A contract-spraying firm treats rice, orchards and steep plots where a tractor can't go. It needs a large multirotor spraying drone that two people carry from a truck, set up beside the field and turn round many times a day. The firm runs its own fleet and pays for every repair, so its mechanics must be able to change worn and broken parts with hand tools. We expect to build 100 a year.

The machine works in dust, spray drift and crop chemicals, from 0 to 40 °C, and is rinsed daily. It starts from a flat mat. One gloved person refills it from a 50 mm filling spout and changes its energy supply. Setting up, refilling and recharging need no tools. If one rotor drive stops, the machine must still come down under control. One fault in the liquid supply shouldn't end the day's spraying.

The maker is a drone builder with machining, sheet-metal, tube, welding and printing shops, and regular suppliers of mouldings, castings, extrusions, rubber, foam, springs, wiring and electronics.

| Need | Target or limit |
|---|---|
| Liquid carried | 25 L, 25 kg |
| Mass ready to fly, tank empty | at most 45 kg |
| Peak lift, tank full | at least 1.6 times the weight |
| Hover with a full tank | at least 8 min, 20% charge left |
| Span over turning blades | at most 3.3 m |
| Packed for the truck | at most 1.9 x 1.3 x 1.15 m |
| Spray flow at 3 bar | at least 5.5 L/min |
| Width treated from 1 m above the crop | at least 3.8 m |
| Landing with a full tank | 3 g, nothing bent |

**Design reasoning**

**Loads from the brief**

I budget 35 kg for the machine with its battery and an empty tank. I size lift and landing gear for 65 kg full. The machine as drawn weighs that, so the 5 kg reserve is used.
- Hover: 65 x 9.81 = 638 N.
- Landing at 3 g on four legs: 638 x 3 / 4 = 480 N a leg.

**1. Six rotors**

Within a 3.3 m span, and with 60 mm between tips, four rotors could be 1.33 m across. They give slightly more disc area than six, but losing one leaves no balanced set. Eight could be only 0.87 m, with a tenth less disc area than six and two more drives and folds.

I take six propellers of 940 mm on a 2,000 mm diagonal. Neighbouring shafts are 1,000 mm apart, so the tips pass with 60 mm between them. If one drive stops and its opposite is throttled back, four remain: 4 x 190 = 760 N against 638 N.

**2. Direct drive**

| Each rotor | Needed | Available |
|---|---|---|
| Hover, 2,400 rpm | 106 N, about 4.7 N m | 5.2 N m rated |
| Peak, 3,300 rpm | about 190 N, 8.5 N m | 8.5 N m peak |

A 100 rpm/V outrunner does this without a gearbox to wear. Peak torque takes 8.5 / 0.095 = 89 A in the windings, and the controller carries 120 A. Two sealed 6001 bearings carry the lift. A washer and screw under the shaft keep the bell from lifting off.

**3. Blades that fold, in moulded nylon**

Each blade swings on a steel bush, and rotation throws it straight. A broken blade is changed with hand tools. Glass-filled nylon suits 600 blades of each hand a year. A blade of about 0.105 kg, with its centre 0.21 m from the shaft, pulls 0.105 x 0.21 x 346² = 2.6 kN. Beside the pivot hole that is about 22 MPa over 120 mm², before bending and local peaks. Whether damp nylon bears those at 40 °C in fatigue isn't shown: it has to be worked out and spin-tested before release.

**4. Arms that fold down**

A sideways fold has a vertical pin, so its clamp must resist the whole lifting moment: 190 N x 0.535 m = 102 N m. I put a level pin 34 mm under the tube's axis. Lift then presses the joint's end faces together, and the latch on top carries only the arm's weight. In a 3 g landing that is about 30 N m / 0.064 m = 470 N. A pin under the latch's tail locks it for flight.

The fold is 465 mm from the centre. The hanging pods' undersides then lie 467 mm out, beyond the skids at 415 mm. Fibre facings squeezed by the hinge nut give an estimated 12 N m of friction against about 10 N m of arm weight, so the arm should stay where it is let go; to be tested with wet and worn facings.

The arms are 40 x 1.2 mm aluminium tube. At the root sleeve's mouth, 190 N x 0.841 m over 1,378 mm³ gives 116 MPa, under half the yield of 6061-T6. Carbon tube would be lighter, but the lift suffices without it, and stock aluminium tube takes rivets and plain drilled holes.

**5. A hub in two skins**

A 3 mm hub plate and a 2 mm deck lie 50 mm apart. The six extruded root sleeves are the web between them. Two dowels aim each arm.

**6. Battery above, tank below**

The 10 kg pack slides in from the rear on ramped rails. A padded gate and a detent pin hold it, and its plug is also the isolator. In hover it lasts 38 Ah x 0.8 / 200 A = 9.1 min.

The box is printed, as 100 a year doesn't justify a mould this size. It prints standing on its front face, so that the vertical loads run within the layers.

The tank is rotomoulded polyethylene, which resists the chemicals and needs only a simple mould. It hangs on four rods and is held by four bolts from below. The 90 mm filler stands behind the battery box, below the pack's way out. Its 74 mm bore takes the 50 mm spout.

**7. One rigid boom and five pumps**

Nozzles on the arms would take hoses through six folds. One 1,700 mm stainless boom fits the truck unfolded. Its eight 110° tips lie at 226 mm pitch, and their fans meet 79 mm below the tips.

The tips need 8 x 0.8 = 6.4 L/min. Five 3 L/min pumps feed the boom at five points. With one dead, four still offer 12 L/min, and a check valve stops flow back through the dead one. A relief valve opens at 4 bar and returns liquid behind the flow meter, so the meter counts only what is sprayed.

**8. Legs that bear a hard landing**

The legs and skids are 20 x 1.5 mm tube in 7075. With the skid free to slide, 480 N x 0.172 m = 82 N m at the cross tee's mouth, or 220 MPa over 375 mm³. If the cross tubes act only as ties, the side plate's lower bolt hole sees more: 55 N m over the 233 mm³ left there, or about 240 MPa. That is about half of yield. The pump plates hang on clips, because a bolt hole 476 mm up the leg would raise the stress there to about 320 MPa.

**9. Cables and hoses**

Each arm's supply has a keyed plug, reached through a window in the deck. Supply and signal leads wind loosely inside the tube, which gives slack at the fold. They leave through a closed grommet. All hoses end in push-in sockets or wing nuts.

Each arm has its own 100 A fuse, soldered to the distribution board behind the arm's socket. It carries the arm's 87 A peak. The pack's 400 A fuse alone would let a fault of 300 A run on, and the cable's 6 mm² of copper bears that for only (115 x 6)² / 300² = 5.3 s. The arm's fuse is bought to open within 1 s. In flight, a blown one counts as a lost drive.

**Making**

- Plates: laser-cut aluminium; the radar's plate is also bent.
- Tubes: sawn and drilled in jigs.
- Fold halves, tees and leg sockets: milled.
- Motor bases, bells and shafts: turned.
- Root sleeves, motor mounts and controller cases: sawn from extrusions.
- Canopy: thermoformed ASA.
- Boom: welded, with the nozzle threads tapped afterwards.
- Bought: motor stators and magnet rings, bearings, controllers, fuses, battery, pumps, valves, tips, avionics and fasteners.

**Assembly**

1. Build each motor, then its arm, and bolt the fold.
2. Fit glands, posts, distribution board and arms to the hub plate.
3. Hang the battery box, then the hanger plate with its cross tubes.
4. Build each landing-gear side flat with its pumps, slide it onto the cross tubes and screw it to the hub.
5. Fit deck, masts, plugs, avionics and canopy.
6. Bolt on the tank, clip on the boom and run the hoses.
7. Load the battery, then fit gate, plug and blade keepers.

**Check against the brief**

| Target | Verdict |
|---|---|
| 25 L | Met: moulded line at 25 L |
| 45 kg | Met by calculation: 65 - 25 = 40 kg, or 20 kg for each of two carriers; to be weighed |
| Lift 1.6 | 6 x 190 / 638 = 1.79; to be tested |
| Hover 8 min | 9.1 min estimated; to be tested |
| Span 3.3 m | Met: 2.94 m |
| Packed size | Met: 1.70 x 1.14 x 1.00 m |
| Flow 5.5 L/min | 6.4 L/min at the tips; check and drip valves take about 0.7 bar each, so pump output at 4.4 bar is to be checked on the pump's curve and tested |
| Width 3.8 m | 4.4 m in still air; to be tested in downwash |
| 3 g landing | Legs about 240 MPa by calculation with equal shares; one skid touching first has to be worked out; whole gear, fold latches, printed box and nozzle clearance to be drop-tested |
| No tools in the field | Met: pins, latches, plug and screw cap |
| Dust, chemicals, rinsing, 0 to 40 °C | Not shown: the motors are vented and the distribution board is bare. Coatings for windings and board have to be specified, then tested |
| One drive lost | Enough lift, but at about 7 N m a rotor, above the rating, so only briefly; heading may not hold; to be tested. The flight controller has to be set to give up heading in that case, keep the machine level and land at once; how long the motors bear 7 N m limits the working height |
| One liquid-supply fault | Missed in part: a dead pump is covered, but a blocked suction hose or meter, or any burst hose, stops the spraying. The truck has to carry a set of hoses and a spare manifold with its meter screwed in, to be changed with the tank drained; that costs a stop, not the day |

**Weak spots**

- The nozzle tips clear flat ground by 10 mm and the return hose by about 2 mm. The mat is essential. The skids' foam gives on landing, so the hose must be led higher and the boom raised.
- Full hover uses 90% of rated torque, so hot days need a thermal test.
- Changing a whole arm means taking out the deck's 24 screws, to lift the arm off its dowels.
- The nozzle bosses stand 1.7 mm into the boom and hold back some liquid. The end nozzles unscrew for flushing, but what lies below the bosses' rims stays, so their spigots must be cut flush.
- A blown arm fuse must be unsoldered, with the deck off. That misses the call for hand tools: a bolted fuse must replace it. Whether it breaks a dead short safely, and before the pack's fuse opens, is to be tested on the bench.

design.py (build123d, millimetres) builds the pieces and their assembly, and ends with product, the parts list, where each made piece names the folder of its shop programs. Its other words: bodies: what moves as one, the first standing still; joins: how the copies of a body hold; joints: a tree, each at 0 in the pose drawn; stops: copies that meet at the end of a range; springs: their two ends; cables: drawn only; order: each copy with the way it comes from, and how far; show: about six seconds of the product at work; carries: the load of its use; yearly: how many are made in a year; spec: the ratings, loads, sizes and flows of such a product; drives: what moves each axis; tools: tool points with their payload; balances: it walks, flies, swims or balances; tolerances: datums, sizes and fits that matter, by piece. Part 1 of 4:

FILE: design.py
"""Six-arm spraying drone: 2 m diagonal, folding arms and blades, 25 L tank, five pumps and a low boom."""

import functools
import math

from build123d import *
from build123d.topology import topo_explore_connected_faces


# ---- Layout. Pieces of an arm are drawn with x along the arm and z = 0 on its axis.
ARM_ANGLES = range(0, 360, 60)  # the rotors of the first, third and fifth arm turn anticlockwise
ARM_Z = 865
ROTOR_X = 1000
FOLD_X = 465
ARM_D, ARM_WALL = 40, 1.2
M3_CLEAR, M4_CLEAR, M5_CLEAR, M6_CLEAR = 3.4, 4.5, 5.5, 6.6
FLAT_HEAD_D = 6.8  # seat of an ISO 10642 M3
LEAD_IN = 0.3
PITCH = {3: 0.5, 4: 0.7, 5: 0.8, 6: 1, 8: 1.25}
PORT_D, PORT_PITCH, PORT_CORE, PORT_L = 13.16, 1.337, 11.8, 7  # G1/4 pipe thread
HOSE_D, HOSE_BORE, HOSE_GRIP = 10, 6.5, 12
HOSE, SUCTION_HOSE = (HOSE_D, HOSE_BORE), (12, 9)  # the suction hose feeds all five pumps

# ---- Hub
PLATE_T, DECK_T = 3, 2
HUB_GAP = 50  # between hub plate and deck
HUB_UNDER = ARM_Z - HUB_GAP / 2 - PLATE_T
DECK_TOP = ARM_Z + HUB_GAP / 2 + DECK_T
HUB_PLATE_R, HUB_PLATE_CORNER = 176, 32
DECK_R, DECK_CORNER, DECK_WAIST = 166, 33, 148
ROOT_X, ROOT_L, ROOT_D, ROOT_CORE, ROOT_STOP = 85, 74, 44, 39.2, 2  # the root sleeve is the web between the plates
ROOT_RIB_W, ROOT_RIB_T, ROOT_WEB = 10, 5, 2.5
ROOT_SCREW_Y, ROOT_SCREW_EDGE, ROOT_SCREW_HOLE = 23.5, 7, 5.3
ROOT_PIN_D, ROOT_PIN_HOLE, ROOT_PIN_L, ROOT_PIN_EDGE = 4, 4.2, 8, 22  # two dowels aim each arm
CUFF_X, CUFF_L, CUFF_W, CUFF_H, CUFF_R, CUFF_WALL = 162, 113, 56, 49, 10, 1.5
CUFF_SEAT_D, CUFF_SEAT_L, CUFF_END_D = 40.3, 3, 44
CANOPY_Z, CANOPY_WALL, CANOPY_EDGE_R = 838, 2, 10
CANOPY_ROWS = [(0, 180, 33, 176, 7), (72, 176, 32, 172, 7), (77, 173, 31.5, 171, 7), (88, 146, 28, 164, 7), (91, 136, 27, 159, 7)]  # height; arm face: radius, half width; rib: radius, half width
CANOPY_NOTCH_W, CANOPY_NOTCH_H, MAST_NOTCH_H = 62, 53, 58
CANOPY_POST_X, CANOPY_POST_L = 122, 35
LEAD_HOLE_R, DECK_HOLE_R, LEAD_HOLE_D = 88, 78, 25  # cable ways through both plates
GLAND_D, GLAND_PITCH, GLAND_THREAD, GLAND_HOLE, GLAND_H = 20, 1.5, 8, 20.2, 27  # M20 glands seal and grip the battery leads
PLUG_WINDOW_X, PLUG_WINDOW_W = (49, 86), 40  # two fingers reach each arm's plug through the deck
GROMMET_WALL, GROMMET_LIP = 1.5, 1
WHIP_AT = (166, 38)
GNSS_X, MAST_FOOT_R, MAST_FOOT_H, MAST_SCREW_R, MAST_SCREW_ANGLES = 207, 11, 7, 7, (-60, 60)  # the foot goes on one way only
MAST_BRACKET = [(138, 30), (158, 30), (176, 16), (220, 13)]  # along the arm, half width
MODULE_R = 120
BOARD_R, BOARD_T, BOARD_HOLE_R, BOARD_HOLE_D, BOARD_POST_L = 62, 2.4, 63, 3.2, 15  # distribution board
BOARD_Z = ARM_Z - HUB_GAP / 2 + BOARD_POST_L
OUTLET_X, OUTLET_PITCH, OUTLET_HOLE, OUTLET_W, OUTLET_H = 37, 13, 4.5, 27, 12  # the arms' sockets, in line with their tubes
OUTLET_FACE, PLUG_NOSE, PLUG_L = 54, 9, 20
AUX_X, AUX_PITCH, AUX_ANGLES, VOLTS = 50, 5, (150, 90), 44.4
MAIN_PAD_R, MAIN_PAD_ANGLES, MAIN_LEAD_HOLE, MAIN_LEAD_D = 19, (210, 30), 8, 11  # minus, plus
FUSE_X, FUSE_PINS, FUSE_HOLE = 20, (0, 5, 15, 20), 1.05
ARM_FUSE_X, ARM_FUSE = 26.5, (11, 10, 6)  # between the main pads and the arm's socket

# ---- Arm and fold; the fold's pieces have x = 0 on the joint face
SLEEVE_D, SLEEVE_L, SLEEVE_BORE, SLEEVE_STOP, SLEEVE_WAY = 45, 66, 40.2, 8, 35
WAY_EDGE = 1.5  # the leads bend over it when the arm is folded
INNER_TUBE_X = ROOT_X + ROOT_STOP
INNER_TUBE_L = FOLD_X - SLEEVE_STOP - INNER_TUBE_X
OUTER_TUBE_X = FOLD_X + SLEEVE_STOP
RIVET_X, RIVET_HOLE = (22, 48), 4.1
PIN_Z, PIN_D, PIN_L, PIN_THREAD, FORK_W, PRESS = -34, 8, 25, 11, 26, 0.02  # the pin's shoulder ends inside the fork, so that its nut squeezes the cheeks
KNUCKLE_R, FORK_BACK, FORK_SLOT_TOP, CUTTER_R, RIB_ROOT_R, LUG_ROOT_R = 8, 24, -23, 3, 6.2, 8.2
TONGUE_HEEL, TONGUE_L, BUSH_D, BUSH_L, FACING_T = 8.2, 24, 10, 10, 0.5
FORK_SLOT, FOLD_PLAY, FLANK_BAND = 18, 0.1, 0.02  # the faced tongue slides in, and the cheeks are thin enough for the nut to close them on it
TONGUE_W = FORK_SLOT - 2 * FACING_T - FOLD_PLAY
FOLD_ANGLE = 90
FOLD_STOP_Z = -50
LATCH_T, LATCH_Z, LATCH_PIVOT_X, CATCH_X, LATCH_PIN_D, LATCH_PIN_L = 6, 30, 34, -13, 4, 16
LATCH_BORE, LATCH_SLOT, LATCH_FLOOR, LATCH_CHEEK_TOP, LATCH_TOP, LATCH_ANGLE = 4.1, 6.4, 24, 36, 41, 10
LATCH_WEDGE, LATCH_RESERVE, HOOK_DEPTH = 6, 3, 3.5  # the hook's face draws the joint tight, and follows wear for 3 degrees
SAFETY_X, SAFETY_Z, SAFETY_GAP, RING_PIN_D, RING_PIN_HOLE = 60.5, 30.5, 0.8, 5, 5.1  # a pin under its tail locks the latch
CATCH_LUG, LATCH_LUG = (-FORK_BACK, 0), (TONGUE_L, SLEEVE_L)
SPRING_X, SPRING_D, SPRING_WIRE, SPRING_COILS, SPRING_FREE = 49, 6, 0.8, 7, 17.5
SPRING_SEAT_D, SPRING_SEAT_Z, SPRING_L = 6.3, 22.5, 13.5
LEAD_EXIT_X, LEAD_EXIT_D, LEAD_EXIT_SLOPE = 800, 26, 50
ARM_LEADS = {"supply": (11, 0), "signal": (3, 8.2), "lamp": (2.5, -8.2)}  # diameter, place across the tube's grommet
DRAIN_X, DRAIN_D = 1024, 3  # over the mount's slit; the lowest place of a folded arm
KEEPER_X, KEEPER_T = 700, 20
KEEPER_OUTLINE = [(-72, 116), (-74, 80), (-68, 30), (-36, 22), (-36, -56), (-12, -66), (52, -46), (68, -8), (70, 86), (58, 116)]
KEEPER_NECK, KEEPER_MOUTH, KEEPER_SLOT_H, KEEPER_SLOT_END = 26, (-34, 21), 8, 56

# ---- Pod; x = 0 on the rotor's axis
CASE_X, CASE_L, CASE_W, CASE_WALL = 838, 100, 44, 1.2
CASE_FOOT_Z, CASE_FLOOR_Z, CASE_ROOF_Z, CASE_FIN_H, CASE_FINS, CASE_RIB_Y = 4, 21.2, 42.4, 4.4, 7, 13
TIE_X, TIE_W, TIE_T = (843, 877, 909), 4.8, 1.3
SCALLOP_R, SCALLOP_TOP = 13, 19
MOUNT_FROM, MOUNT_TO, MOUNT_D, MOUNT_BORE, MOUNT_SLIT = -58, 40, 45, 40.1, 2
MOUNT_EAR_W, MOUNT_EAR_Z, MOUNT_WEB_W, MOUNT_TABLE_W, MOUNT_TABLE_X, MOUNT_BACK_Z = 18, -31, 24, 70, -35, 23
MOUNT_TABLE_Z, MOTOR_Z = 24, 28
PINCH_X, PINCH_Z, MOUNT_EAR_X, MOUNT_EAR_R, MOUNT_RIVET_X = (-11, 6, 23), -26, (-18, 30), 4, -46
EAR_HOLE_D, EAR_HOLE_L, EAR_HOLE_Y = 2.5, 4, 5
TABLE_NOTCH_W, TABLE_NOTCH_Y, TABLE_NOTCH_R = 28, 20, 8  # lets air into the motor's side vents
MOTOR_BOLTS = [(x, y) for x in (-22, 22) for y in (-29, 29)]
OUTER_TUBE_L = ROTOR_X + MOUNT_TO - OUTER_TUBE_X
BEARING_BORE, BEARING_D, BEARING_W, SPACER_L = 12, 28, 8, 12  # 6001
BEARING_Z = (31, 31 + BEARING_W + SPACER_L)
SPIGOT_D, SPIGOT_BORE = 27.9, 23
BASE_D, BASE_FLOOR_Z, BASE_RIM_Z, BASE_RIM_WALL, POST_D, POST_SHOULDER_D, POST_LIP_D = 104, 34, 42.5, 1.5, 40, 44, 25
BASE_VENT_R, BASE_VENT_W, BASE_VENT_CORNER, BASE_SPOKE_W = 37, 24, 6.2, 10
PHASE_PLUG_W, PHASE_PLUG_H, PHASE_PLUG_X, PHASE_PLUG_NOSE, PHASE_PITCH = 24, 7, -48, 12, 7.5  # the controller slides onto it
STATOR_D, STATOR_Z, STATOR_H, STATOR_SLOTS = 96, 44, 22, 36
RING_D, RING_BORE, RING_H, MAGNET_BORE, MAGNETS = 105, 101, 24, 97, 40
BELL_Z = BEARING_Z[1] + BEARING_W + SPACER_L
BELL_WEB, BELL_HUB_D, BELL_CONE_D, BELL_TOP, BELL_VENT_R, BELL_VENT_D, BELL_VENTS = 3, 38, 44, 86, 37, 22, 8
BELL_FLUTES, BELL_FLUTE_D, BELL_FLUTE_DEPTH = 20, 3, 0.8
SHAFT_HEAD_D, SHAFT_HEAD_H, SHAFT_THREAD, SHAFT_HOLLOW, SHAFT_SPACER_D, RETAINER_T = 16, 6, (5, 11), (6.5, 42), 16, 1.2
HUB_BOLT_R, HUB_SPACER_D, PIVOT_Y = 14, 38, 35
HUB_POCKET_R, HUB_POCKET_D = 13.5, 7  # lightening holes in the hub spacer
ROOT_R, ROOT_T, ROOT_PAD_L, BLADE_WASHER_T, BLADE_BUSH_D, BLADE_BORE = 15, 6, 30, 1, 10, 10.2
DISC_D, DISC_T, DISC_FREE, DISC_H = 20, 0.5, 1.15, 0.7  # DIN 2093 C 20, squeezed to about 250 N
HUB_SPACER_L = ROOT_T + 2 * BLADE_WASHER_T + DISC_H
BLADE_Z = BELL_TOP + PLATE_T + BLADE_WASHER_T + ROOT_T / 2
BLADE_TOE = 2  # the folded blades lean toward each other
ROOT_FLARE = math.degrees(math.acos((ROOT_R + HUB_SPACER_D / 2) / PIVOT_Y)) - BLADE_TOE  # the flanks meet the hub spacer at the ends of the swing
BLADE_ROWS = [(-16, 40, 7.4, 24), (10, 39.5, 6.7, 24), (32, 42, 5.9, 24), (54, 49, 5.8, 23), (84, 59, 5.8, 22), (124, 65, 5.4, 20), (200, 63, 4.6, 15),
              (300, 53, 3.8, 11), (380, 40, 2.8, 9), (420, 28, 2.2, 8), (435, 12, 1.6, 8)]  # from the pivot, chord, thickness, pitch angle
BLADE_CAMBER, SHANK_X, TWIST_X = 0.4, (10, 76), (24, 80)  # as a share of the thickness; where the full shank turns into an aerofoil, and where the pitch sets in
GUARD_ROWS = [(-32, 47, -60, 21, -42, 36), (-10, 58, -68, 31, -48, 47), (31, 61, -84, 34, -56, 51), (35, 59, -83, 33, -55, 50)]  # z, radius, tail: x, half width; hip: x, half width
GUARD_WINDOWS, GUARD_CHANNEL_W = [(-29, 27, 62, 8), (0, 37, 50, 6), (-42, 0, 28, 5)], 50  # from, to, width, corner
GUARD_SEAM, GUARD_GROOVE = 2, (-16, 20, 3)  # width of the slit in its tail; the groove across its underside: place, diameter, depth
GUARD_GRIP, GUARD_LEDGE, GUARD_AIR_H = 1, 3.5, 6.5
GUARD_WAIST, GUARD_DIMPLE, GUARD_NOTCH_X = (-27, 48, 22, -12), (6, 39, 12), (-20, -8)
LAMP_W, LAMP_R, LAMP_L, LAMP_FACET, LAMP_FLUTES = 34, 10, 19, (8, 5), 6

# ---- Landing gear; pieces of a side are drawn with z up the legs and x inward
TRACK, SKID_Z, LEG_Y, SPLAY = 830, 20, 76, 19
TUBE_D, TUBE_WALL, TUBE_SEAT, SEAT_LEAD_IN = 20, 1.5, 20.1, 0.5
SIN, COS = math.sin(math.radians(SPLAY)), math.cos(math.radians(SPLAY))
SKID_L, SLEEVE_FOAM_D, SLEEVE_FOAM_BORE, SLEEVE_FOAM_L = 704, 40, 19.6, 190
TEE_T, TEE_EDGE, TEE_NECK_R = 26, 6, 6.5
SKID_TEE_W, SKID_TEE_H, LEG_FOOT, FOOT_BOLT = 46, 50, 12, 34
CROSS_Z = 545
CROSS_S = (CROSS_Z - SKID_Z) / COS
CROSS_TEE_H, CROSS_TEE_L, CROSS_STOP, CROSS_BOLTS = 56, 58, 17, (29, 46)
CROSS_L = TRACK - 2 * (CROSS_S * SIN + CROSS_STOP)
TOP_S = (HUB_UNDER - SKID_Z) / COS
TOP_X = TRACK / 2 - TOP_S * SIN
SOCKET_L, SOCKET_STOP, SOCKET_BOLT, SOCKET_FOOT_L, SOCKET_FOOT_H, SOCKET_SCREWS, SOCKET_THREAD_L = 56, 20, 40, 50, 14, (0, 40), 9
LEG_L = TOP_S - SOCKET_STOP - LEG_FOOT
SIDE_T = 2
SIDE_PLATE = (655, 742, 88, (668, 729))  # from, to, half width, bolts up the leg
PUMP_PLATE = (210, 490, 92, (226, 476))  # held by clips, as the legs bend most here
PUMP_WINDOWS = {"left": [((22, 62), (300, 392)), ((-62, -16), (382, 456)), ((-62, -46), (244, 290))], "right": [((-8, 62), (380, 456))]}
BRACE_PLATE = (68, 134, 88, (82, 120))
RADAR_FOOT_W, RADAR_BEND_S, RADAR_BEND_R, RADAR_SHELF_L, RADAR_X = 28, 134, 3, 62, 36  # the shelf is level and looks past the skid
RADAR_W, RADAR_L, RADAR_H, RADAR_BOLTS = 50, 80, 42, [(x, y) for x in (-30, 30) for y in (-13, 13)]
PUMP_X = -45
PUMPS = {"left": [(-105, 335), (72, 258), (112, 432)], "right": [(85, 281), (-105, 335)]}  # port line: across, up the leg
PUMP_FEET, PUMP_LEAD_Y, PUMP_STUB = [(y, z) for y in (54, 78) for z in (-26, 26)], 66, 42
CONTROLLER_S, CONTROLLER_BOLTS = 682, [(y, z) for y in (-44, 44) for z in (-14, 26)]
TUBE_CLAMP_W, TUBE_CLAMP_H, TUBE_BOLT, CLAMP_T, CLAMP_GAP = 44, 15, 16, 8, 2
CROSS_CLAMP_X = 52
HANGER_CLAMP_X = 165  # next to the tank's rods
LEG_SLEEVE_D = 6  # the plate bolts clamp through sleeves

# ---- Battery box
BOX_W, BOX_L, BOX_WALL, BOX_NOSE_R, BOX_EDGE_R = 220, 280, 3, 14, 10
BOX_Z, BOX_TOP = CROSS_Z + TUBE_CLAMP_H, 740
BOX_H = BOX_TOP - BOX_Z
BOX_WINDOWS = [[(78, 10), (78, 56), (27, 10)], [(10, 68), (63, 68), (10, 22)]]
BOX_EYE_D, BOX_EYE_Z, BOX_SLOT_W, BOX_SLOT_PITCH, BOX_SLOT_FIELD = 28, 95, 9, 30, (224, 100, 76)
BOX_POSTS = [(x, y) for x in (-76, 76) for y in (-105, 105)]
POST_ROD_D = 8
BATTERY_W, BATTERY_L, BATTERY_H = 196, 271, 153
HANDLE_Z, HANDLE_W, HANDLE_GAP = 67, 110, 30  # room for a gloved hand
FLOOR_RAIL, ROOF_RAIL, RAIL_RAMP, GUIDE_Z, GUIDE_T = (12, 16), (6, 10), (24, 6), 144, 4  # width, height; the mouth's ramps: length, fall
BOX_NUT_Z, DRIVER_HOLE = 5, 12  # the box's nuts lie in the floor rails; a driver reaches the post screws through the floor
BAR_W, BAR_WALL, BAR_X, BAR_Z, BAR_TAIL, BAR_OPEN = 15, 1.5, 120.5, 40, 20, 90  # a gate across the open back
BAR_Y, BAR_LUG_R, BAR_LUG_T, BAR_PLAY, BAR_LUG_Y, BAR_HOLE = (BOX_L + BAR_W) / 2, 8, 7, 0.3, 116, 5.3
BATTERY_PLAY, BATTERY_SIDE_PLAY, PAD_T = 0.15, 0.8, 8  # the pad is squeezed by a quarter
MAIN_PLUG_Y, MAIN_PLUG_W, MAIN_PLUG_H, MAIN_PLUG_L, MAIN_POLES, MAIN_EAR = 104, 36, 18, 30, 18, (23, -22)

# ---- Tank
TANK_ROWS = [(186, 66, 92, 22), (228, 116, 142, 34), (282, 160, 190, 40), (354, 200, 226, 42), (386, 200, 226, 42), (490, 172, 182, 36)]  # z, half width, half length, corner
TANK_WALL, TANK_EDGE_R = 3, 6
TANK_LEDGE_X, TANK_LEDGE_Y, TANK_LEDGE_Z, TANK_LUG_Z = 162, 74, 392, 360  # the belt is a lug each side, between a ledge above and a seat below
TANK_SADDLE = (66, 126, 466)
TANK_BAY = (70, 160, 346)  # the recess in front: half width, its back wall, its roof
TANK_BROW = (88, 408)  # the belt rises above the bay: half width, top
SUMP_X, SUMP_D, SUMP_Z = 36, 56, 165
SPOUT_ROWS, SPOUT_FROM = [(292, 46, 190, 20), (367, 62, 288, 26), (478, 58, 284, 26)], 164  # z, half width, back, corner; the filler stands clear of the battery
NECK_Y, NECK_D, NECK_H, NECK_MOUTH, NECK_THREAD, STRAINER_H = 224, 90, 24, 80, (4, 14), 70
NECK_Z = SPOUT_ROWS[-1][0]
FULL_Z, FULL_MARK_X, FULL_MARK_DEPTH = 409, (80, 140), 0.4  # a moulded line each side of the filler marks 25 L
TANK_PORT_D = 14
TANK_RODS = [(x, y) for x in (-180, 180) for y in (-45, 45)]
TUNNEL_D, TANK_WASHER, TANK_SLEEVE = 8.6, (20, 5.3, 1.2), (8, 5.3, TANK_LEDGE_Z - TANK_LUG_Z)  # each bolt passes through a dry tunnel
INSERT_D, INSERT_L = 6, 7
HANGER_W, HANGER_L = 390, 204
HANGER_Z = CROSS_Z - TUBE_CLAMP_H - PLATE_T
TANK_ROD_L = HANGER_Z - TANK_LEDGE_Z - 2 * TANK_WASHER[2]
MANIFOLD_X, MANIFOLD_W, MANIFOLD_H, MANIFOLD_Y, GALLERY_D, GALLERY_L = 110, 30, 25, (-92, 28), 10, 111
MANIFOLD_PORTS = [(-1, -76), (-1, -46), (-1, -16), (1, -31), (1, -1), (-1, 9)]  # side, place along it; the last takes the relief valve's return
MANIFOLD_SCREWS = [(-10, -61), (10, 13)]
MANIFOLD_Z = HANGER_Z - MANIFOLD_H / 2

# ---- Boom
BOOM_L, BOOM_D, BOOM_WALL, BOOM_Y = 1700, 20, 0.8, -125
BOOM_PLATE_Z = SKID_Z + TUBE_CLAMP_H
CLIP_BAND, CLIP_REACH, CLIP_X, BOOM_CLAMP_Y = 0.8, 17, (60, 110), -149
CLIP_RISE = BOOM_D / 2 + CLIP_BAND
BOOM_Z = BOOM_PLATE_Z + PLATE_T + CLIP_RISE
INLET_X = [381 * k for k in range(-2, 3)]
NOZZLE_X = [226 * (k - 3.5) for k in range(8)]
INLET_HOLE, INLET_BOSS_D, INLET_BOSS_H, NOZZLE_HOLE, NOZZLE_BOSS_D, NOZZLE_BOSS_H = 10, 18, 14, 7, 11, 7
INLET_BORE, INLET_PORT_Z, NOZZLE_BORE, NOZZLE_THREAD = 7, 2, 5, (6, 7)
DRIP_VALVE_L, TIP_THREAD, TIP_FLANGE, TIP_L = 10, (10, 1, 5), (8.6, 1.5), 7  # the tip is aimed, then locked by its nut
FAN_SKEW = 8  # the fans lie along the boom, turned just enough to pass each other

LOW = (Align.CENTER, Align.CENTER, Align.MIN)
X, Y, Z = Vector(1, 0, 0), Vector(0, 1, 0), Vector(0, 0, 1)
CUT = Mode.SUBTRACT


# ---- Features that many pieces share

def polar(r, degrees):
    return r * math.cos(math.radians(degrees)), r * math.sin(math.radians(degrees))


def spun(point, degrees):
    p = Vector(*point).rotate(Axis.Z, degrees)
    return p.X, p.Y


def rod(at, along, d, length, mode=Mode.ADD):
    with Locations(Plane(origin=at, z_dir=along)):
        Cylinder(d / 2, length, align=LOW, mode=mode)


def through(at, along, d, length=100):
    with Locations(Plane(origin=at, z_dir=along)):
        Cylinder(d / 2, length, mode=CUT)


def countersink(at, along, d, size):
    with Locations(Plane(origin=at, z_dir=along)):
        Cone(d / 2 + size, d / 2, size, align=LOW, mode=CUT)


def tapped(at, along, d, depth):
    """A blind thread, drilled three pitches deeper."""
    rod(at, along, d, depth, CUT)
    rod(at, along, d - PITCH[d], depth + 3 * PITCH[d], CUT)


def block(xs, ys, zs, mode=Mode.ADD):
    with Locations((sum(xs) / 2, sum(ys) / 2, sum(zs) / 2)):
        Box(xs[1] - xs[0], ys[1] - ys[0], zs[1] - zs[0], mode=mode)


def about(size):
    return -size / 2, size / 2


def outline(points, plane=Plane.XY, corner=0):
    with BuildSketch(plane) as sketch:
        with BuildLine():
            Polyline(*points, close=True)
        make_face()
        if corner:
            fillet(sketch.vertices(), corner)
    return sketch.sketch


def turned(profile):
    """A round piece from its half section, as (radius, z)."""
    with BuildPart() as piece:
        revolve(outline(profile, Plane.XZ), Axis.Z)
    return piece.part


def ring(d, bore, length, edge=0):
    with BuildPart() as piece:
        Cylinder(d / 2, length, align=LOW)
        Cylinder(bore / 2, length, align=LOW, mode=CUT)
        if edge:
            chamfer(piece.edges().filter_by(GeomType.CIRCLE), edge)
    return piece.part


def hexagon(flats, z0, z1, mode=Mode.ADD):
    with BuildSketch(Plane.XY.offset(z0)) as sketch:
        RegularPolygon(flats / 2, 6, major_radius=False)
    extrude(sketch.sketch, z1 - z0, mode=mode)


def drilled_tube(d, wall, length, holes):
    """A tube up z; each hole is (where it enters, its way, diameter, depth)."""
    with BuildPart() as tube:
        Cylinder(d / 2, length, align=LOW)
        Cylinder(d / 2 - wall, length, align=LOW, mode=CUT)
        for at, along, size, depth in holes:
            rod(at, along, size, depth, CUT)
    return tube.part


def plate(shape, thickness, holes, windows=()):
    """A flat piece; holes are (x, y, diameter)."""
    with BuildPart() as piece:
        with BuildSketch():
            add(shape)
            for x, y, d in holes:
                with Locations((x, y)):
                    Circle(d / 2, mode=CUT)
            for window in windows:
                add(window, mode=CUT)
        extrude(amount=thickness)
    return piece.part


def oblong(xs, ys, corner):
    return outline([(xs[0], ys[0]), (xs[1], ys[0]), (xs[1], ys[1]), (xs[0], ys[1])], corner=corner)


def creases(part):
    normals = lambda edge: [Face(f).normal_at(edge @ 0.5) for f in topo_explore_connected_faces(edge, part)]
    return [edge for edge in part.edges() if len(n := normals(edge)) == 2 and n[0].dot(n[1]) < 0.999]


def eased(x, span):
    """Rises smoothly from 0 to 1 over the span."""
    f = min(1, max(0, (x - span[0]) / (span[1] - span[0])))
    return f * f * (3 - 2 * f)


def six_times(*points):
    return [spun(p, a) for a in ARM_ANGLES for p in points]


def quartered(*points):
    """An outline that is symmetric about x and y, from its corners in the first quarter."""
    return [(sx * x, sy * y) for sx, sy in ((1, 1), (-1, 1), (-1, -1), (1, -1)) for x, y in points[::sx * sy]]


# ---- Hub

ROOT_SCREWS = [(x, y) for x in (ROOT_X + ROOT_SCREW_EDGE, ROOT_X + ROOT_L - ROOT_SCREW_EDGE) for y in (-ROOT_SCREW_Y, ROOT_SCREW_Y)]
ROOT_HOLES, ROOT_RIVET_X = [(*p, ROOT_SCREW_HOLE) for p in six_times(*ROOT_SCREWS)], ROOT_X + ROOT_L / 2
ROOT_PINS = [(ROOT_X + ROOT_PIN_EDGE, -ROOT_SCREW_Y), (ROOT_X + ROOT_L - ROOT_PIN_EDGE, ROOT_SCREW_Y)]
SOCKET_HOLES = [(sx * (TOP_X - x), sy * LEG_Y) for sx in (-1, 1) for sy in (-1, 1) for x in SOCKET_SCREWS]
BOARD_HOLES = [polar(BOARD_HOLE_R, a + 30) for a in ARM_ANGLES]
BOARD_CORNERS = [polar(BOARD_R / math.cos(math.pi / 6), a + 30) for a in ARM_ANGLES]
LEAD_HOLES, DECK_HOLES = [polar(LEAD_HOLE_R, a) for a in (30, 150)], [polar(DECK_HOLE_R, a + 30) for a in ARM_ANGLES]
MAIN_PADS = [polar(MAIN_PAD_R, a) for a in MAIN_PAD_ANGLES]
MAST_ARMS, MAST_SCREWS = (120, 300), [polar(MAST_SCREW_R, a) for a in MAST_SCREW_ANGLES]
CANOPY_POSTS = [polar(CANOPY_POST_X, a) for a in ARM_ANGLES[::2]]


def make_hub_plate():
    holes = ROOT_HOLES + [(*p, M4_CLEAR) for p in BOX_POSTS] + [(*p, M5_CLEAR) for p in SOCKET_HOLES] + [(*p, M3_CLEAR) for p in BOARD_HOLES]
    holes += [(*spun(WHIP_AT, a), M6_CLEAR) for a in MAST_ARMS] + [(*p, LEAD_HOLE_D) for p in LEAD_HOLES] + [(*p, GLAND_HOLE) for p in MAIN_PADS]
    holes += [(*p, ROOT_PIN_HOLE) for p in six_times(*ROOT_PINS)]
    return plate(outline(six_times((HUB_PLATE_R, -HUB_PLATE_CORNER), (HUB_PLATE_R, HUB_PLATE_CORNER)), corner=8), PLATE_T, holes)


def make_deck():
    holes = ROOT_HOLES + [(*p, M4_CLEAR) for p in CANOPY_POSTS] + [(*p, LEAD_HOLE_D) for p in DECK_HOLES]
    windows = [Rot(0, 0, a) * oblong(PLUG_WINDOW_X, about(PLUG_WINDOW_W), 10) for a in ARM_ANGLES]
    return plate(outline(six_times((DECK_R, -DECK_CORNER), (DECK_R, DECK_CORNER), polar(DECK_WAIST, 30)), corner=8), DECK_T, holes, windows)


def mast_bracket_blank():
    return plate(outline(MAST_BRACKET + [(x, -y) for x, y in MAST_BRACKET[::-1]], corner=6), PLATE_T, [(*p, ROOT_SCREW_HOLE) for p in ROOT_SCREWS[2:]])


def make_mast_bracket():
    with BuildPart() as bracket:
        add(mast_bracket_blank())
        for x, y in MAST_SCREWS:
            through((GNSS_X + x, y, 0), Z, M3_CLEAR)
            countersink((GNSS_X + x, y, 0), Z, M3_CLEAR, (FLAT_HEAD_D - M3_CLEAR) / 2)
    return bracket.part


def root_section():
    """The extruded profile: a sleeve, and four tapped ribs on webs."""
    with BuildSketch() as section:
        Circle(ROOT_D / 2)
        for sy, sz in ((1, 1), (-1, 1), (-1, -1), (1, -1)):
            rib = Vector(sy * ROOT_SCREW_Y, sz * (HUB_GAP - ROOT_RIB_T) / 2)
            web = rib - Vector(sy * 4, 0)
            with Locations(rib):
                RectangleRounded(ROOT_RIB_W, ROOT_RIB_T, 0.5)
            with Locations(web / 2):
                Rectangle(web.length, ROOT_WEB, rotation=math.degrees(math.atan2(web.Y, web.X)))
        Circle(ROOT_CORE / 2, mode=CUT)
    return section.sketch


def make_root_sleeve():
    with BuildPart() as sleeve:
        extrude(Plane.YZ.offset(ROOT_X) * root_section(), ROOT_L)
        rod((INNER_TUBE_X, 0, 0), X, SLEEVE_BORE, ROOT_L, CUT)
        countersink((ROOT_X + ROOT_L, 0, 0), -X, SLEEVE_BORE, 0.5)
        through((ROOT_RIVET_X, 0, 0), Y, RIVET_HOLE)
        for x, y in ROOT_SCREWS:
            for side in (-1, 1):
                rod((x, y, side * HUB_GAP / 2), Z * -side, 5, ROOT_RIB_T + 2, CUT)
        for x, y in ROOT_PINS:
            rod((x, y, -HUB_GAP / 2), Z, ROOT_PIN_D - PRESS, ROOT_RIB_T + 2, CUT)
    return sleeve.part


def cuff_section(z, inset):
    """The cuff runs from a rounded oblong at the hub to a circle on the tube."""
    f, end = z / CUFF_L, CUFF_END_D
    with BuildSketch(Plane.XY.offset(z)) as section:
        RectangleRounded(CUFF_H + f * (end - CUFF_H) - 2 * inset, CUFF_W + f * (end - CUFF_W) - 2 * inset, CUFF_R + f * (end / 2 - 0.1 - CUFF_R) - inset)
    return section.sketch


def cuff_room():
    with BuildPart() as room:
        loft([cuff_section(0, CUFF_WALL), cuff_section(CUFF_L - CUFF_SEAT_L, CUFF_WALL)], ruled=True)
        rod((0, 0, CUFF_L - CUFF_SEAT_L), Z, CUFF_SEAT_D, CUFF_SEAT_L)
    return room.part


def make_root_cuff():
    with BuildPart() as cuff:
        loft([cuff_section(0, 0), cuff_section(CUFF_L, 0)], ruled=True)
        add(cuff_room(), mode=CUT)
    return cuff.part


def canopy_body(inset):
    """Six arm faces and six ribbed sides, with facets that slope in over the arms."""
    with BuildPart() as body:
        sections = []
        for k, (z, r, half, rib, rib_half) in enumerate(CANOPY_ROWS):
            drop, pull = inset * (0, 0.3, 0.7, 0.9, 1)[k], inset * (1, 1, 0.9, 0.65, 0.3)[k]
            corners = six_times((r - pull, -half + pull / 6), (r - pull, half - pull / 6), spun((rib - pull, -rib_half), 30), spun((rib - pull, rib_half), 30))
            sections.append(outline(corners, Plane.XY.offset(z - drop), CANOPY_EDGE_R - inset))
        loft(sections, ruled=True)
    return body.part


def make_canopy():
    with BuildPart() as canopy:
        add(canopy_body(0))
        add(canopy_body(CANOPY_WALL), mode=CUT)
        for a in ARM_ANGLES:
            with BuildSketch(Plane(origin=(*polar(160, a), 0), x_dir=(*polar(1, a + 90), 0), z_dir=(*polar(1, a), 0))):
                Rectangle(CANOPY_NOTCH_W, 2 * (MAST_NOTCH_H if a in MAST_ARMS else CANOPY_NOTCH_H))
            extrude(amount=30, mode=CUT)
        for x, y in CANOPY_POSTS:
            through((x, y, CANOPY_ROWS[-1][0]), Z, M4_CLEAR, 10)
    return canopy.part


def make_distribution_board():
    holes = [(*p, BOARD_HOLE_D) for p in BOARD_HOLES] + [(*p, MAIN_LEAD_HOLE) for p in MAIN_PADS] + [(*p, OUTLET_HOLE) for p in six_times(*[(OUTLET_X, y) for y in about(OUTLET_PITCH)])]
    holes += [(*spun((AUX_X, y), a), 2.7) for a in AUX_ANGLES for y in about(AUX_PITCH)] + [(*polar(FUSE_X + x, a), FUSE_HOLE) for a in AUX_ANGLES for x in FUSE_PINS]
    return plate(outline(BOARD_CORNERS), BOARD_T, holes)


# ---- Arm. Tubes stand up z; their x is the arm's downward side.

def rivet_holes(zs):
    return [((0, side * ARM_D / 2, z), (0, -side, 0), RIVET_HOLE, 4) for z in zs for side in (-1, 1)]


INNER_TUBE_HOLES = rivet_holes([ROOT_RIVET_X - INNER_TUBE_X, *[FOLD_X - x - INNER_TUBE_X for x in RIVET_X]])
OUTER_TUBE_HOLES = rivet_holes([x - SLEEVE_STOP for x in RIVET_X]) + rivet_holes([ROTOR_X + MOUNT_RIVET_X - OUTER_TUBE_X])[:1]
OUTER_TUBE_HOLES += [((-ARM_D / 2, 0, LEAD_EXIT_X - OUTER_TUBE_X), (1, 0, 0), LEAD_EXIT_D, 8), ((ARM_D / 2, 0, DRAIN_X - OUTER_TUBE_X), (-1, 0, 0), DRAIN_D, 4)]


def make_inner_tube():
    return drilled_tube(ARM_D, ARM_WALL, INNER_TUBE_L, INNER_TUBE_HOLES)


def make_outer_tube():
    return drilled_tube(ARM_D, ARM_WALL, OUTER_TUBE_L, OUTER_TUBE_HOLES)


def fold_rib(xs, width, z):
    """A lug along the sleeve, out to z, with the cutter's radius at its roots."""
    with BuildSketch(Plane.YZ.offset(xs[0])) as section:
        Circle(SLEEVE_D / 2)
        with Locations((0, z / 2)):
            Rectangle(width, abs(z))
        fillet([v for v in section.vertices() if abs(abs(v.X) - width / 2) < 1e-6 and abs(v.Y) < abs(z) - 1], RIB_ROOT_R if z < 0 else LUG_ROOT_R)
    extrude(section.sketch, xs[1] - xs[0])


def fold_bores(way):
    """The tube's seat and its rivet holes; way is the side of the joint face that the sleeve lies on."""
    through((0, 0, 0), X, SLEEVE_WAY, 4 * SLEEVE_STOP)
    rod((way * SLEEVE_STOP, 0, 0), X * way, SLEEVE_BORE, SLEEVE_L, CUT)
    countersink((way * SLEEVE_L, 0, 0), X * -way, SLEEVE_BORE, 0.5)
    countersink((0, 0, 0), X * way, SLEEVE_WAY, WAY_EDGE)
    for x in RIVET_X:
        through((way * x, 0, 0), Y, RIVET_HOLE)


def latch_way(xs, pin_x):
    block((xs[0] - 1, xs[1] + 1), about(LATCH_SLOT), (LATCH_FLOOR, LATCH_CHEEK_TOP), CUT)
    through((pin_x, 0, LATCH_Z), Y, LATCH_PIN_D - PRESS)


def make_fold_fork():
    with BuildPart() as fork:
        rod((0, 0, 0), -X, SLEEVE_D, SLEEVE_L)
        fold_rib((-FORK_BACK, 0), FORK_W, FOLD_STOP_Z)
        fold_rib(CATCH_LUG, LATCH_PIN_L, LATCH_CHEEK_TOP)
        rod((0, -FORK_W / 2, PIN_Z), Y, 2 * KNUCKLE_R, FORK_W)
        with BuildSketch(Plane.YZ.offset(-TONGUE_HEEL)):  # the slot's floor is the stop of the folded arm
            with Locations((0, FORK_SLOT_TOP - 15)):
                RectangleRounded(FORK_SLOT, 30, CUTTER_R)
        extrude(amount=2 * TONGUE_HEEL, mode=CUT)
        through((0, 0, PIN_Z), Y, PIN_D)
        latch_way(CATCH_LUG, CATCH_X)
        fold_bores(-1)
    return fork.part


def make_fold_tongue():
    with BuildPart() as tongue:
        rod((0, 0, 0), X, SLEEVE_D, SLEEVE_L)
        fold_rib((0, TONGUE_L), TONGUE_W, PIN_Z - TONGUE_HEEL)
        fold_rib(LATCH_LUG, LATCH_PIN_L, LATCH_CHEEK_TOP)
        rod((0, -TONGUE_W / 2, PIN_Z), Y, 2 * KNUCKLE_R, TONGUE_W)
        through((0, 0, PIN_Z), Y, BUSH_D - PRESS)
        latch_way(LATCH_LUG, LATCH_PIVOT_X)
        rod((SPRING_X, 0, SPRING_SEAT_Z), Z, SPRING_SEAT_D, 5, CUT)
        through((SAFETY_X, 0, SAFETY_Z), Y, RING_PIN_HOLE)
        fold_bores(1)
    return tongue.part


def make_latch():
    """The hook, drawn about its pivot. Its nose rides over the catch pin; its toe and its heel meet the floor of the slot at the ends of its swing."""
    catch, spring, safety, r = CATCH_X - LATCH_PIVOT_X, SPRING_X - LATCH_PIVOT_X, SAFETY_X - LATCH_PIVOT_X, LATCH_PIN_D / 2
    floor, top, seat, tail = (z - LATCH_Z for z in (LATCH_FLOOR, LATCH_TOP, SPRING_SEAT_Z + SPRING_L, SAFETY_Z + RING_PIN_D / 2 + SAFETY_GAP))
    tilt, wedge, reserve = map(math.radians, (LATCH_ANGLE, LATCH_WEDGE, LATCH_RESERVE))
    toe_x, heel_x, notch, throat = safety - RING_PIN_D, -9, SPRING_D / 2 + 0.4, r - catch * math.sin(reserve)
    toe, heel = (floor + toe_x * math.sin(tilt)) / math.cos(tilt), (floor - heel_x * math.sin(reserve)) / math.cos(reserve)
    face = lambda z: (catch - r / math.cos(wedge) + z * math.tan(wedge), z)
    points = [(catch - 22, top - 2), (catch - r - 4, -HOOK_DEPTH), face(-HOOK_DEPTH), face(throat), (catch + 8, throat), (-16, r), (heel_x, heel), (4, -4), (10, 1), (spring - notch, 1), (spring - notch, seat),
              (spring + notch, seat), (spring + notch, toe), (toe_x, toe), (toe_x + 1, tail), (safety + 6, tail), (safety + 10, top - 4), (safety + 10, top), (catch - 18, top)]
    return plate(outline(points), LATCH_T, [(0, 0, LATCH_BORE)])


def make_latch_spring():
    return ring(SPRING_D, SPRING_D - 2 * SPRING_WIRE, SPRING_L)


def make_blade_keeper():
    with BuildPart() as keeper:
        with BuildSketch():
            add(outline(KEEPER_OUTLINE, corner=6))
            Circle(ARM_D / 2 - 0.3, mode=CUT)
            with Locations((-50, 0)):
                Rectangle(100, KEEPER_NECK, mode=CUT)
            x, y = KEEPER_MOUTH
            add(outline([(x + 12, KEEPER_NECK / 2), (x, y), (-100, y), (-100, -y), (x, -y), (x + 12, -KEEPER_NECK / 2)]), mode=CUT)
            add(oblong((-100, KEEPER_SLOT_END), (BLADE_Z - KEEPER_SLOT_H / 2, BLADE_Z + KEEPER_SLOT_H / 2), 3), mode=CUT)
        extrude(amount=KEEPER_T)
    return keeper.part


# ---- Pod

def case_section():
    """The extruded heat sink that rides on the tube."""
    roof = CASE_ROOF_Z + CASE_WALL
    with BuildSketch() as section:
        add(oblong(about(CASE_W), (CASE_FOOT_Z, roof), 0))
        with Locations((0, roof + CASE_FIN_H / 2)):
            with GridLocations((CASE_W - CASE_WALL) / (CASE_FINS - 1), 0, CASE_FINS, 1):
                Rectangle(CASE_WALL, CASE_FIN_H)
        Circle(ARM_D / 2, mode=CUT)
        add(oblong(about(CASE_W - 2 * CASE_WALL), (CASE_FLOOR_Z, CASE_ROOF_Z), 1), mode=CUT)
        for side in (-1, 1):
            add(oblong(sorted((side * CASE_RIB_Y, side * (CASE_W / 2 - CASE_WALL))), (CASE_FOOT_Z + CASE_WALL, CASE_FLOOR_Z - CASE_WALL), 0.5), mode=CUT)
    return section.sketch


SCALLOP_X = [(a + b) / 2 - CASE_X for a, b in zip(TIE_X, TIE_X[1:])]


def make_controller_case():
    with BuildPart() as case:
        extrude(Plane.YZ * case_section(), CASE_L)
        with BuildSketch(Plane.XZ):
            with Locations(*[(x, SCALLOP_TOP - 20) for x in SCALLOP_X]):
                SlotOverall(40, 2 * SCALLOP_R, rotation=90)
        extrude(amount=CASE_W, both=True, mode=CUT)
    return case.part


def mount_section():
    """The extruded profile: sleeve, ears, web, table, and a ridge that the spigot is milled from."""
    with BuildSketch() as section:
        Circle(MOUNT_D / 2)
        add(oblong(about(MOUNT_EAR_W), (MOUNT_EAR_Z, 0), 0))
        add(oblong(about(MOUNT_WEB_W), (0, MOUNT_TABLE_Z), 0))
        add(oblong(about(MOUNT_TABLE_W), (MOUNT_TABLE_Z, MOTOR_Z), 0))
        add(oblong(about(SPIGOT_D + 2), (MOTOR_Z, BEARING_Z[0] + 0.5), 0))
        Circle(MOUNT_BORE / 2, mode=CUT)
    return section.sketch


EAR_HOLE_X = [(a + b) / 2 for a, b in zip(PINCH_X, PINCH_X[1:])]


def make_motor_mount():
    with BuildPart() as mount:
        extrude(Plane.YZ.offset(MOUNT_FROM) * mount_section(), MOUNT_TO - MOUNT_FROM)
        block((MOUNT_FROM, MOUNT_TO), about(MOUNT_TABLE_W), (MOTOR_Z, 40), CUT)
        block((MOUNT_FROM, MOUNT_TABLE_X), about(MOUNT_TABLE_W), (MOUNT_BACK_Z, 40), CUT)
        for xs in ((MOUNT_FROM - 10, MOUNT_EAR_X[0]), (MOUNT_EAR_X[1], MOUNT_TO + 10)):
            extrude(Plane.XZ * oblong(xs, (MOUNT_EAR_Z - 10, -MOUNT_BACK_Z), MOUNT_EAR_R), MOUNT_EAR_W, both=True, mode=CUT)
        block((MOUNT_FROM, MOUNT_TO), about(MOUNT_SLIT), (MOUNT_EAR_Z, 0), CUT)
        rod((0, 0, MOTOR_Z), Z, SPIGOT_D, BEARING_Z[0] - MOTOR_Z)  # centres the motor and holds its bearings in
        rod((0, 0, MOUNT_TABLE_Z), Z, SPIGOT_BORE, 10, CUT)
        for side in (-1, 1):
            extrude(Plane.XY.offset(MOUNT_TABLE_Z) * oblong(about(TABLE_NOTCH_W), sorted((side * TABLE_NOTCH_Y, side * MOUNT_TABLE_W)), TABLE_NOTCH_R), MOTOR_Z - MOUNT_TABLE_Z, mode=CUT)
        for x, y in MOTOR_BOLTS:
            through((x, y, MOTOR_Z), Z, M4_CLEAR, 10)
        for x in PINCH_X:
            rod((x, 0, PINCH_Z), -Y, M4_CLEAR, MOUNT_EAR_W / 2, CUT)
            rod((x, 0, PINCH_Z), Y, 4, MOUNT_EAR_W / 2, CUT)
        for x in EAR_HOLE_X:
            rod((x, EAR_HOLE_Y, MOUNT_EAR_Z), Z, EAR_HOLE_D, EAR_HOLE_L, CUT)
        countersink((MOUNT_FROM, 0, 0), X, MOUNT_BORE, 0.5)
        rod((MOUNT_RIVET_X, 0, 0), -Y, RIVET_HOLE, MOUNT_D, CUT)
    return mount.part


POST_TOP, BEARING_TOP = STATOR_Z + STATOR_H, BEARING_Z[1] + BEARING_W
BASE_OUTSIDE = [(POST_D / 2 - 0.5, POST_TOP), (POST_D / 2, POST_TOP - 0.5), (POST_D / 2, STATOR_Z), (POST_SHOULDER_D / 2, STATOR_Z), (POST_SHOULDER_D / 2, BASE_RIM_Z), (BASE_D / 2, BASE_RIM_Z), (BASE_D / 2, MOTOR_Z)]
BASE_INSIDE = [(BEARING_D / 2 + 0.5, MOTOR_Z), (BEARING_D / 2, MOTOR_Z + 0.5), (BEARING_D / 2, BEARING_TOP), (POST_LIP_D / 2, BEARING_TOP), (POST_LIP_D / 2, POST_TOP)]


def base_vents():
    """Four windows between the spokes that carry the motor screws."""
    with BuildSketch() as vents:
        Circle(BASE_VENT_R + BASE_VENT_W / 2)
        Circle(BASE_VENT_R - BASE_VENT_W / 2, mode=CUT)
        for x, y in MOTOR_BOLTS[2:]:
            Rectangle(2 * BASE_D, BASE_SPOKE_W, rotation=math.degrees(math.atan2(y, x)), mode=CUT)
        fillet([v for v in vents.vertices() if abs(v.Y) > 1], BASE_VENT_CORNER)
    return vents.sketch


def make_motor_base():
    with BuildPart() as base:
        revolve(outline(BASE_OUTSIDE + BASE_INSIDE, Plane.XZ), Axis.Z)
        with BuildSketch(Plane.XY.offset(BASE_FLOOR_Z)):  # room for the windings
            Circle(BASE_D / 2 - BASE_RIM_WALL)
            Circle(POST_SHOULDER_D / 2, mode=CUT)
        extrude(amount=STATOR_Z - BASE_FLOOR_Z, mode=CUT)
        block((-BASE_D, -BASE_VENT_R), about(PHASE_PLUG_W + 0.2), (BASE_FLOOR_Z, STATOR_Z), CUT)  # seat of the phase plug
        extrude(Plane.XY.offset(MOTOR_Z) * base_vents(), BASE_FLOOR_Z - MOTOR_Z, dir=Z, mode=CUT)
        for x, y in MOTOR_BOLTS:
            through((x, y, MOTOR_Z), Z, 4, 20)
    return base.part


RING_TOP = STATOR_Z + RING_H
BELL_OUTSIDE = [(BELL_HUB_D / 2, BELL_TOP), (BELL_CONE_D / 2, BELL_Z + BELL_WEB), (RING_D / 2 - 1.5, BELL_Z + BELL_WEB), (RING_D / 2, BELL_Z + BELL_WEB - 1.5), (RING_D / 2, RING_TOP),
                (RING_BORE / 2 - 0.03, RING_TOP), (RING_BORE / 2 - 0.03, POST_TOP + 0.5), (RING_BORE / 2 - 0.33, POST_TOP + 0.2)]
BELL_INSIDE = [(MAGNET_BORE / 2, POST_TOP + 0.2), (MAGNET_BORE / 2, BELL_Z), (BEARING_BORE / 2, BELL_Z), (BEARING_BORE / 2, BELL_TOP)]
HUB_BOLTS, HUB_POCKETS = [polar(HUB_BOLT_R, a) for a in range(45, 360, 90)], [polar(HUB_POCKET_R, a) for a in range(0, 360, 90)]
BELL_FLUTE_R = (RING_D + BELL_FLUTE_D) / 2 - BELL_FLUTE_DEPTH


def make_motor_bell():
    with BuildPart() as bell:
        revolve(outline(BELL_OUTSIDE + BELL_INSIDE, Plane.XZ), Axis.Z)
        with Locations((0, 0, BELL_Z)):
            with PolarLocations(BELL_VENT_R, BELL_VENTS):
                Cylinder(BELL_VENT_D / 2, 20, mode=CUT)
            with PolarLocations(BELL_FLUTE_R, BELL_FLUTES, 180 / BELL_FLUTES):
                Cylinder(BELL_FLUTE_D / 2, 20, mode=CUT)
        for x, y in HUB_BOLTS:
            through((x, y, BELL_TOP), Z, 4, 30)
    return bell.part


SHAFT_END, SHAFT_D = BEARING_Z[0] + 0.3, BEARING_BORE - 0.01  # it ends short of the ring, so that the retainer clamps
SHAFT_OUTSIDE = [(SHAFT_D / 2 - 0.5, SHAFT_END), (SHAFT_D / 2, SHAFT_END + 0.5), (SHAFT_D / 2, BELL_TOP), (SHAFT_HEAD_D / 2, BELL_TOP), (SHAFT_HEAD_D / 2, BELL_TOP + SHAFT_HEAD_H - 0.5), (SHAFT_HEAD_D / 2 - 0.5, BELL_TOP + SHAFT_HEAD_H)]


def make_motor_shaft():
    with BuildPart() as shaft:
        revolve(outline([(0, SHAFT_END), *SHAFT_OUTSIDE, (0, BELL_TOP + SHAFT_HEAD_H)], Plane.XZ), Axis.Z)
        tapped((0, 0, SHAFT_END), Z, *SHAFT_THREAD)
        rod((0, 0, BELL_TOP + SHAFT_HEAD_H), -Z, *SHAFT_HOLLOW, CUT)
    return shaft.part


SHAFT_SPACER = (SHAFT_SPACER_D, BEARING_BORE + 0.1, SPACER_L, LEAD_IN)
RING_SPACER = (BEARING_D - 0.1, POST_LIP_D - 1, SPACER_L, LEAD_IN)
BLADE_BUSH = (BLADE_BUSH_D, 6.1, HUB_SPACER_L, LEAD_IN)  # it takes the bolt's load; the disc spring alone presses the washers
HUB_SPACER = (HUB_SPACER_D, SHAFT_HEAD_D + 0.1, HUB_SPACER_L, LEAD_IN)


def make_shaft_spacer():
    return ring(*SHAFT_SPACER)


def make_ring_spacer():
    return ring(*RING_SPACER)


def make_blade_bush():
    return ring(*BLADE_BUSH)


def make_hub_spacer():
    with BuildPart() as spacer:
        add(ring(*HUB_SPACER))
        for x, y in HUB_BOLTS:
            through((x, y, 0), Z, M4_CLEAR)
        for x, y in HUB_POCKETS:
            through((x, y, 0), Z, HUB_POCKET_D)
    return spacer.part


def make_blade_plate():
    with BuildSketch() as shape:
        Circle(HUB_SPACER_D / 2 + 1.5)
        SlotCenterToCenter(2 * PIVOT_Y, 2 * ROOT_R, rotation=90)
    return plate(shape.sketch, PLATE_T, [(0, 0, SHAFT_HEAD_D + 0.2), (0, PIVOT_Y, 6.2), (0, -PIVOT_Y, 6.2)] + [(*p, M4_CLEAR) for p in HUB_BOLTS])


def blade_stations():
    """Stations on a smooth curve through the rows; at the root the blade lies flat."""
    xs = [row[0] for row in BLADE_ROWS]
    curve = Edge.make_spline([row[1:] for row in BLADE_ROWS], parameters=xs)
    steps = [xs[0] + (xs[-1] - xs[0]) * (1 - math.cos(math.pi * k / 24)) / 2 for k in range(25)]
    return [(x, chord, thickness, pitch * eased(x, TWIST_X)) for x in steps for chord, thickness, pitch in [Vector(curve.geom_adaptor().Value(x))]]

def aerofoil(x, chord, thickness, pitch):
    """Upper and lower skin at one station, from the leading edge, which lies toward -y."""
    slope, skins = math.tan(math.radians(pitch)), []
    camber, foil = BLADE_CAMBER * eased(x, TWIST_X), eased(x, SHANK_X)
    for share in (camber + 0.5, camber - 0.5):
        points = []
        for u in (0, 0.03, 0.1, 0.22, 0.38, 0.58, 0.78, 0.93, 1):
            y, full = chord * (0.5 - u), foil * 2.6 * math.sqrt(u) * (1 - u) + (1 - foil) * math.sqrt(1 - (2 * u - 1) ** 4)
            points.append((x, -y, y * slope + math.copysign(0.3, share) + share * (thickness - 0.6) * full))
        skins.append(Edge.make_spline(points, parameters=list(range(len(points)))))
    return skins


def blade_root():
    """What the shank is trimmed to: the flat pad between the washers, with draft from its middle."""
    flare = math.radians(ROOT_FLARE)
    touch = (-ROOT_R * math.sin(flare), ROOT_R * math.cos(flare))
    end = (2 * ROOT_PAD_L, touch[1] + (2 * ROOT_PAD_L - touch[0]) * math.tan(flare))
    with BuildPart() as root:
        with BuildSketch():
            with BuildLine():
                Polyline(touch, end, (end[0], -end[1]), (touch[0], -touch[1]))
                ThreePointArc((touch[0], -touch[1]), (-ROOT_R, 0), touch)
            make_face()
        extrude(amount=ROOT_T / 2, taper=1.5)
        mirror(about=Plane.XY)
    return root.part


def make_blade_clockwise():
    """One smooth body from eye to tip. At full speed no section of neck or span bears over 30 MPa."""
    with BuildPart() as piece:
        sections = []
        for row in blade_stations():
            upper, lower = aerofoil(*row)
            sections.append(Face(Wire([upper, Edge.make_line(upper @ 1, lower @ 1), lower, Edge.make_line(lower @ 0, upper @ 0)])))
        loft(sections)
        with BuildPart(mode=CUT):
            block((-2 * ROOT_R, ROOT_PAD_L), about(6 * ROOT_R), about(2 * ROOT_T))
            add(blade_root(), mode=CUT)
        through((0, 0, 0), Z, BLADE_BORE)
    return piece.part


def make_blade_anticlockwise():
    with BuildPart() as piece:
        add(mirror(make_blade_clockwise(), Plane.XZ, mode=Mode.PRIVATE))
    return piece.part


def guard_body():
    with BuildPart() as body:
        sections = []
        for z, r, tail_x, tail_y, hip_x, hip_y in GUARD_ROWS:
            waist = polar(r, 118)
            with BuildSketch(Plane.XY.offset(z), mode=Mode.PRIVATE) as section:
                with BuildLine():
                    ThreePointArc((waist[0], -waist[1]), (r, 0), waist)
                    Polyline(waist, (hip_x, hip_y), (tail_x, tail_y), (tail_x, -tail_y), (hip_x, -hip_y), (waist[0], -waist[1]))
                make_face()
            sections.append(section.sketch)
        loft(sections, ruled=True)
    return body.part


def guard_room():
    """What the mount, the motor's base and the tube take, open to the top; and the window underneath."""
    top, bottom = GUARD_ROWS[-1][0], GUARD_ROWS[0][0]
    with BuildPart() as room:
        rod((0, 0, MOTOR_Z), Z, BASE_D - GUARD_GRIP, top - MOTOR_Z)
        rod((0, 0, MOTOR_Z), -Z, BASE_D - 2 * GUARD_LEDGE, GUARD_AIR_H)  # leads air from the window to the motor's vents
        extrude(Plane.XY.offset(MOUNT_TABLE_Z - 5) * oblong((MOUNT_TABLE_X - 1, MOUNT_TO + 1), about(MOUNT_TABLE_W + 2), 3), top - MOUNT_TABLE_Z + 5)
        block((-100, MOUNT_TO + 1), about(GUARD_CHANNEL_W), (0, top))
        rod((MOUNT_TO + 1, 0, 0), -X, GUARD_CHANNEL_W, 141)
        for x0, x1, width, corner in GUARD_WINDOWS:
            extrude(Plane.XY.offset(bottom) * oblong((x0, x1), about(width), corner), top - bottom)
        block((-100, 0), about(GUARD_SEAM), (bottom, 0))
        block(GUARD_NOTCH_X, about(2 * BASE_D), (MOTOR_Z, top))
    return room.part


def lamp_window(to=80):
    with BuildPart() as window:
        with BuildSketch(Plane.YZ.offset(MOUNT_TO + 1)):
            RectangleRounded(LAMP_W + 1, LAMP_W + 1, LAMP_R + 0.5)
        extrude(amount=to - MOUNT_TO - 1)
    return window.part


def make_pod_guard():
    with BuildPart() as guard:
        add(guard_body())
        bottom = GUARD_ROWS[0][0]
        for side in (-1, 1):
            x, y, d, z = GUARD_WAIST
            rod((x, side * y, bottom), Z, d, z - bottom, CUT)
            x, y, d = GUARD_DIMPLE
            rod((x, side * y, bottom), Z, d, 1.5, CUT)
        x, d, depth = GUARD_GROOVE
        through((x, 0, bottom + depth - d / 2), Y, d, 2 * BASE_D)
        add(guard_room(), mode=CUT)
        add(lamp_window(), mode=CUT)
    return guard.part


# ---- Landing gear

def cross_holes(zs, along, d=M4_CLEAR):
    return [(tuple(Vector(0, 0, z) - along * TUBE_D / 2), tuple(along), d, TUBE_D) for z in zs]


LEG_HOLES = cross_holes([FOOT_BOLT - LEG_FOOT], X) + cross_holes([s - LEG_FOOT for s in (CROSS_S, TOP_S - SOCKET_BOLT)], Y)
LEG_HOLES += cross_holes([s - LEG_FOOT for s in (*BRACE_PLATE[3], *SIDE_PLATE[3])], X, LEG_SLEEVE_D + 0.1)
SKID_HOLES = cross_holes([SKID_L / 2 - LEG_Y, SKID_L / 2 + LEG_Y], X)
CROSS_HOLES = cross_holes([z for d in CROSS_BOLTS for z in (d - CROSS_STOP, CROSS_L - d + CROSS_STOP)], Y)


def make_leg():
    return drilled_tube(TUBE_D, TUBE_WALL, LEG_L, LEG_HOLES)


def make_skid():
    return drilled_tube(TUBE_D, TUBE_WALL, SKID_L, SKID_HOLES)


def make_cross_tube():
    return drilled_tube(TUBE_D, TUBE_WALL, CROSS_L, CROSS_HOLES)


def make_skid_sleeve():
    return ring(SLEEVE_FOAM_D, SLEEVE_FOAM_BORE, SLEEVE_FOAM_L)


def bar(start, degrees, length):
    """The outline of one branch of a tee."""
    return outline([tuple(a + b for a, b in zip(start, spun(p, degrees))) for p in ((0, -TEE_T / 2), (length, -TEE_T / 2), (length, TEE_T / 2), (0, TEE_T / 2))])


def tee_outline(*shapes):
    with BuildSketch() as sketch:
        for shape in shapes:
            add(shape)
        face = sketch.face()
        around = lambda v: sum(face.is_inside(Vector(v) + Vector(*polar(1, a + 7))) for a in range(0, 360, 30))
        fillet([v for v in sketch.vertices() if around(v) > 6], TEE_NECK_R)
    return sketch.sketch


def is_mouth(edge, seats):
    """Whether an edge of a tee's outline lies across the open end of a seat."""
    ends = [(Vector(*at), Vector(*way)) for at, way, _ in seats] + [(Vector(*at) + Vector(*way) * depth, Vector(*way)) for at, way, depth in seats]
    return any(all(abs((Vector(v) - at).dot(way)) < 1e-4 for v in edge.vertices()) for at, way in ends)


def tee(shape, seats, bolts):
    """A fitting lying flat. Seats are (mouth, way in, depth); bolts cross them along z."""
    with BuildPart() as piece:
        extrude(shape, TEE_T / 2, both=True)
        chamfer([e for e in piece.edges() if abs(abs(e.center().Z) - TEE_T / 2) < 1e-6 and not is_mouth(e, seats)], TEE_EDGE)
        for at, way, depth in seats:
            rod((*at, 0), (*way, 0), TUBE_SEAT, depth, CUT)
            countersink((*at, 0), (*way, 0), TUBE_SEAT, SEAT_LEAD_IN)
        for x, y in bolts:
            through((x, y, 0), Z, M4_CLEAR)
    return piece.part


SKID_TEE_SEATS, SKID_TEE_BOLTS = [((-SKID_TEE_W / 2, 0), (1, 0), SKID_TEE_W), ((0, SKID_TEE_H), (0, -1), SKID_TEE_H - LEG_FOOT)], [(0, 0), (0, FOOT_BOLT)]
CROSS_TEE_SEATS = [((0, -CROSS_TEE_H / 2), (0, 1), CROSS_TEE_H), (polar(CROSS_TEE_L, SPLAY), polar(-1, SPLAY), CROSS_TEE_L - CROSS_STOP)]
CROSS_TEE_BOLTS = [(0, 0), *[polar(d, SPLAY) for d in CROSS_BOLTS]]
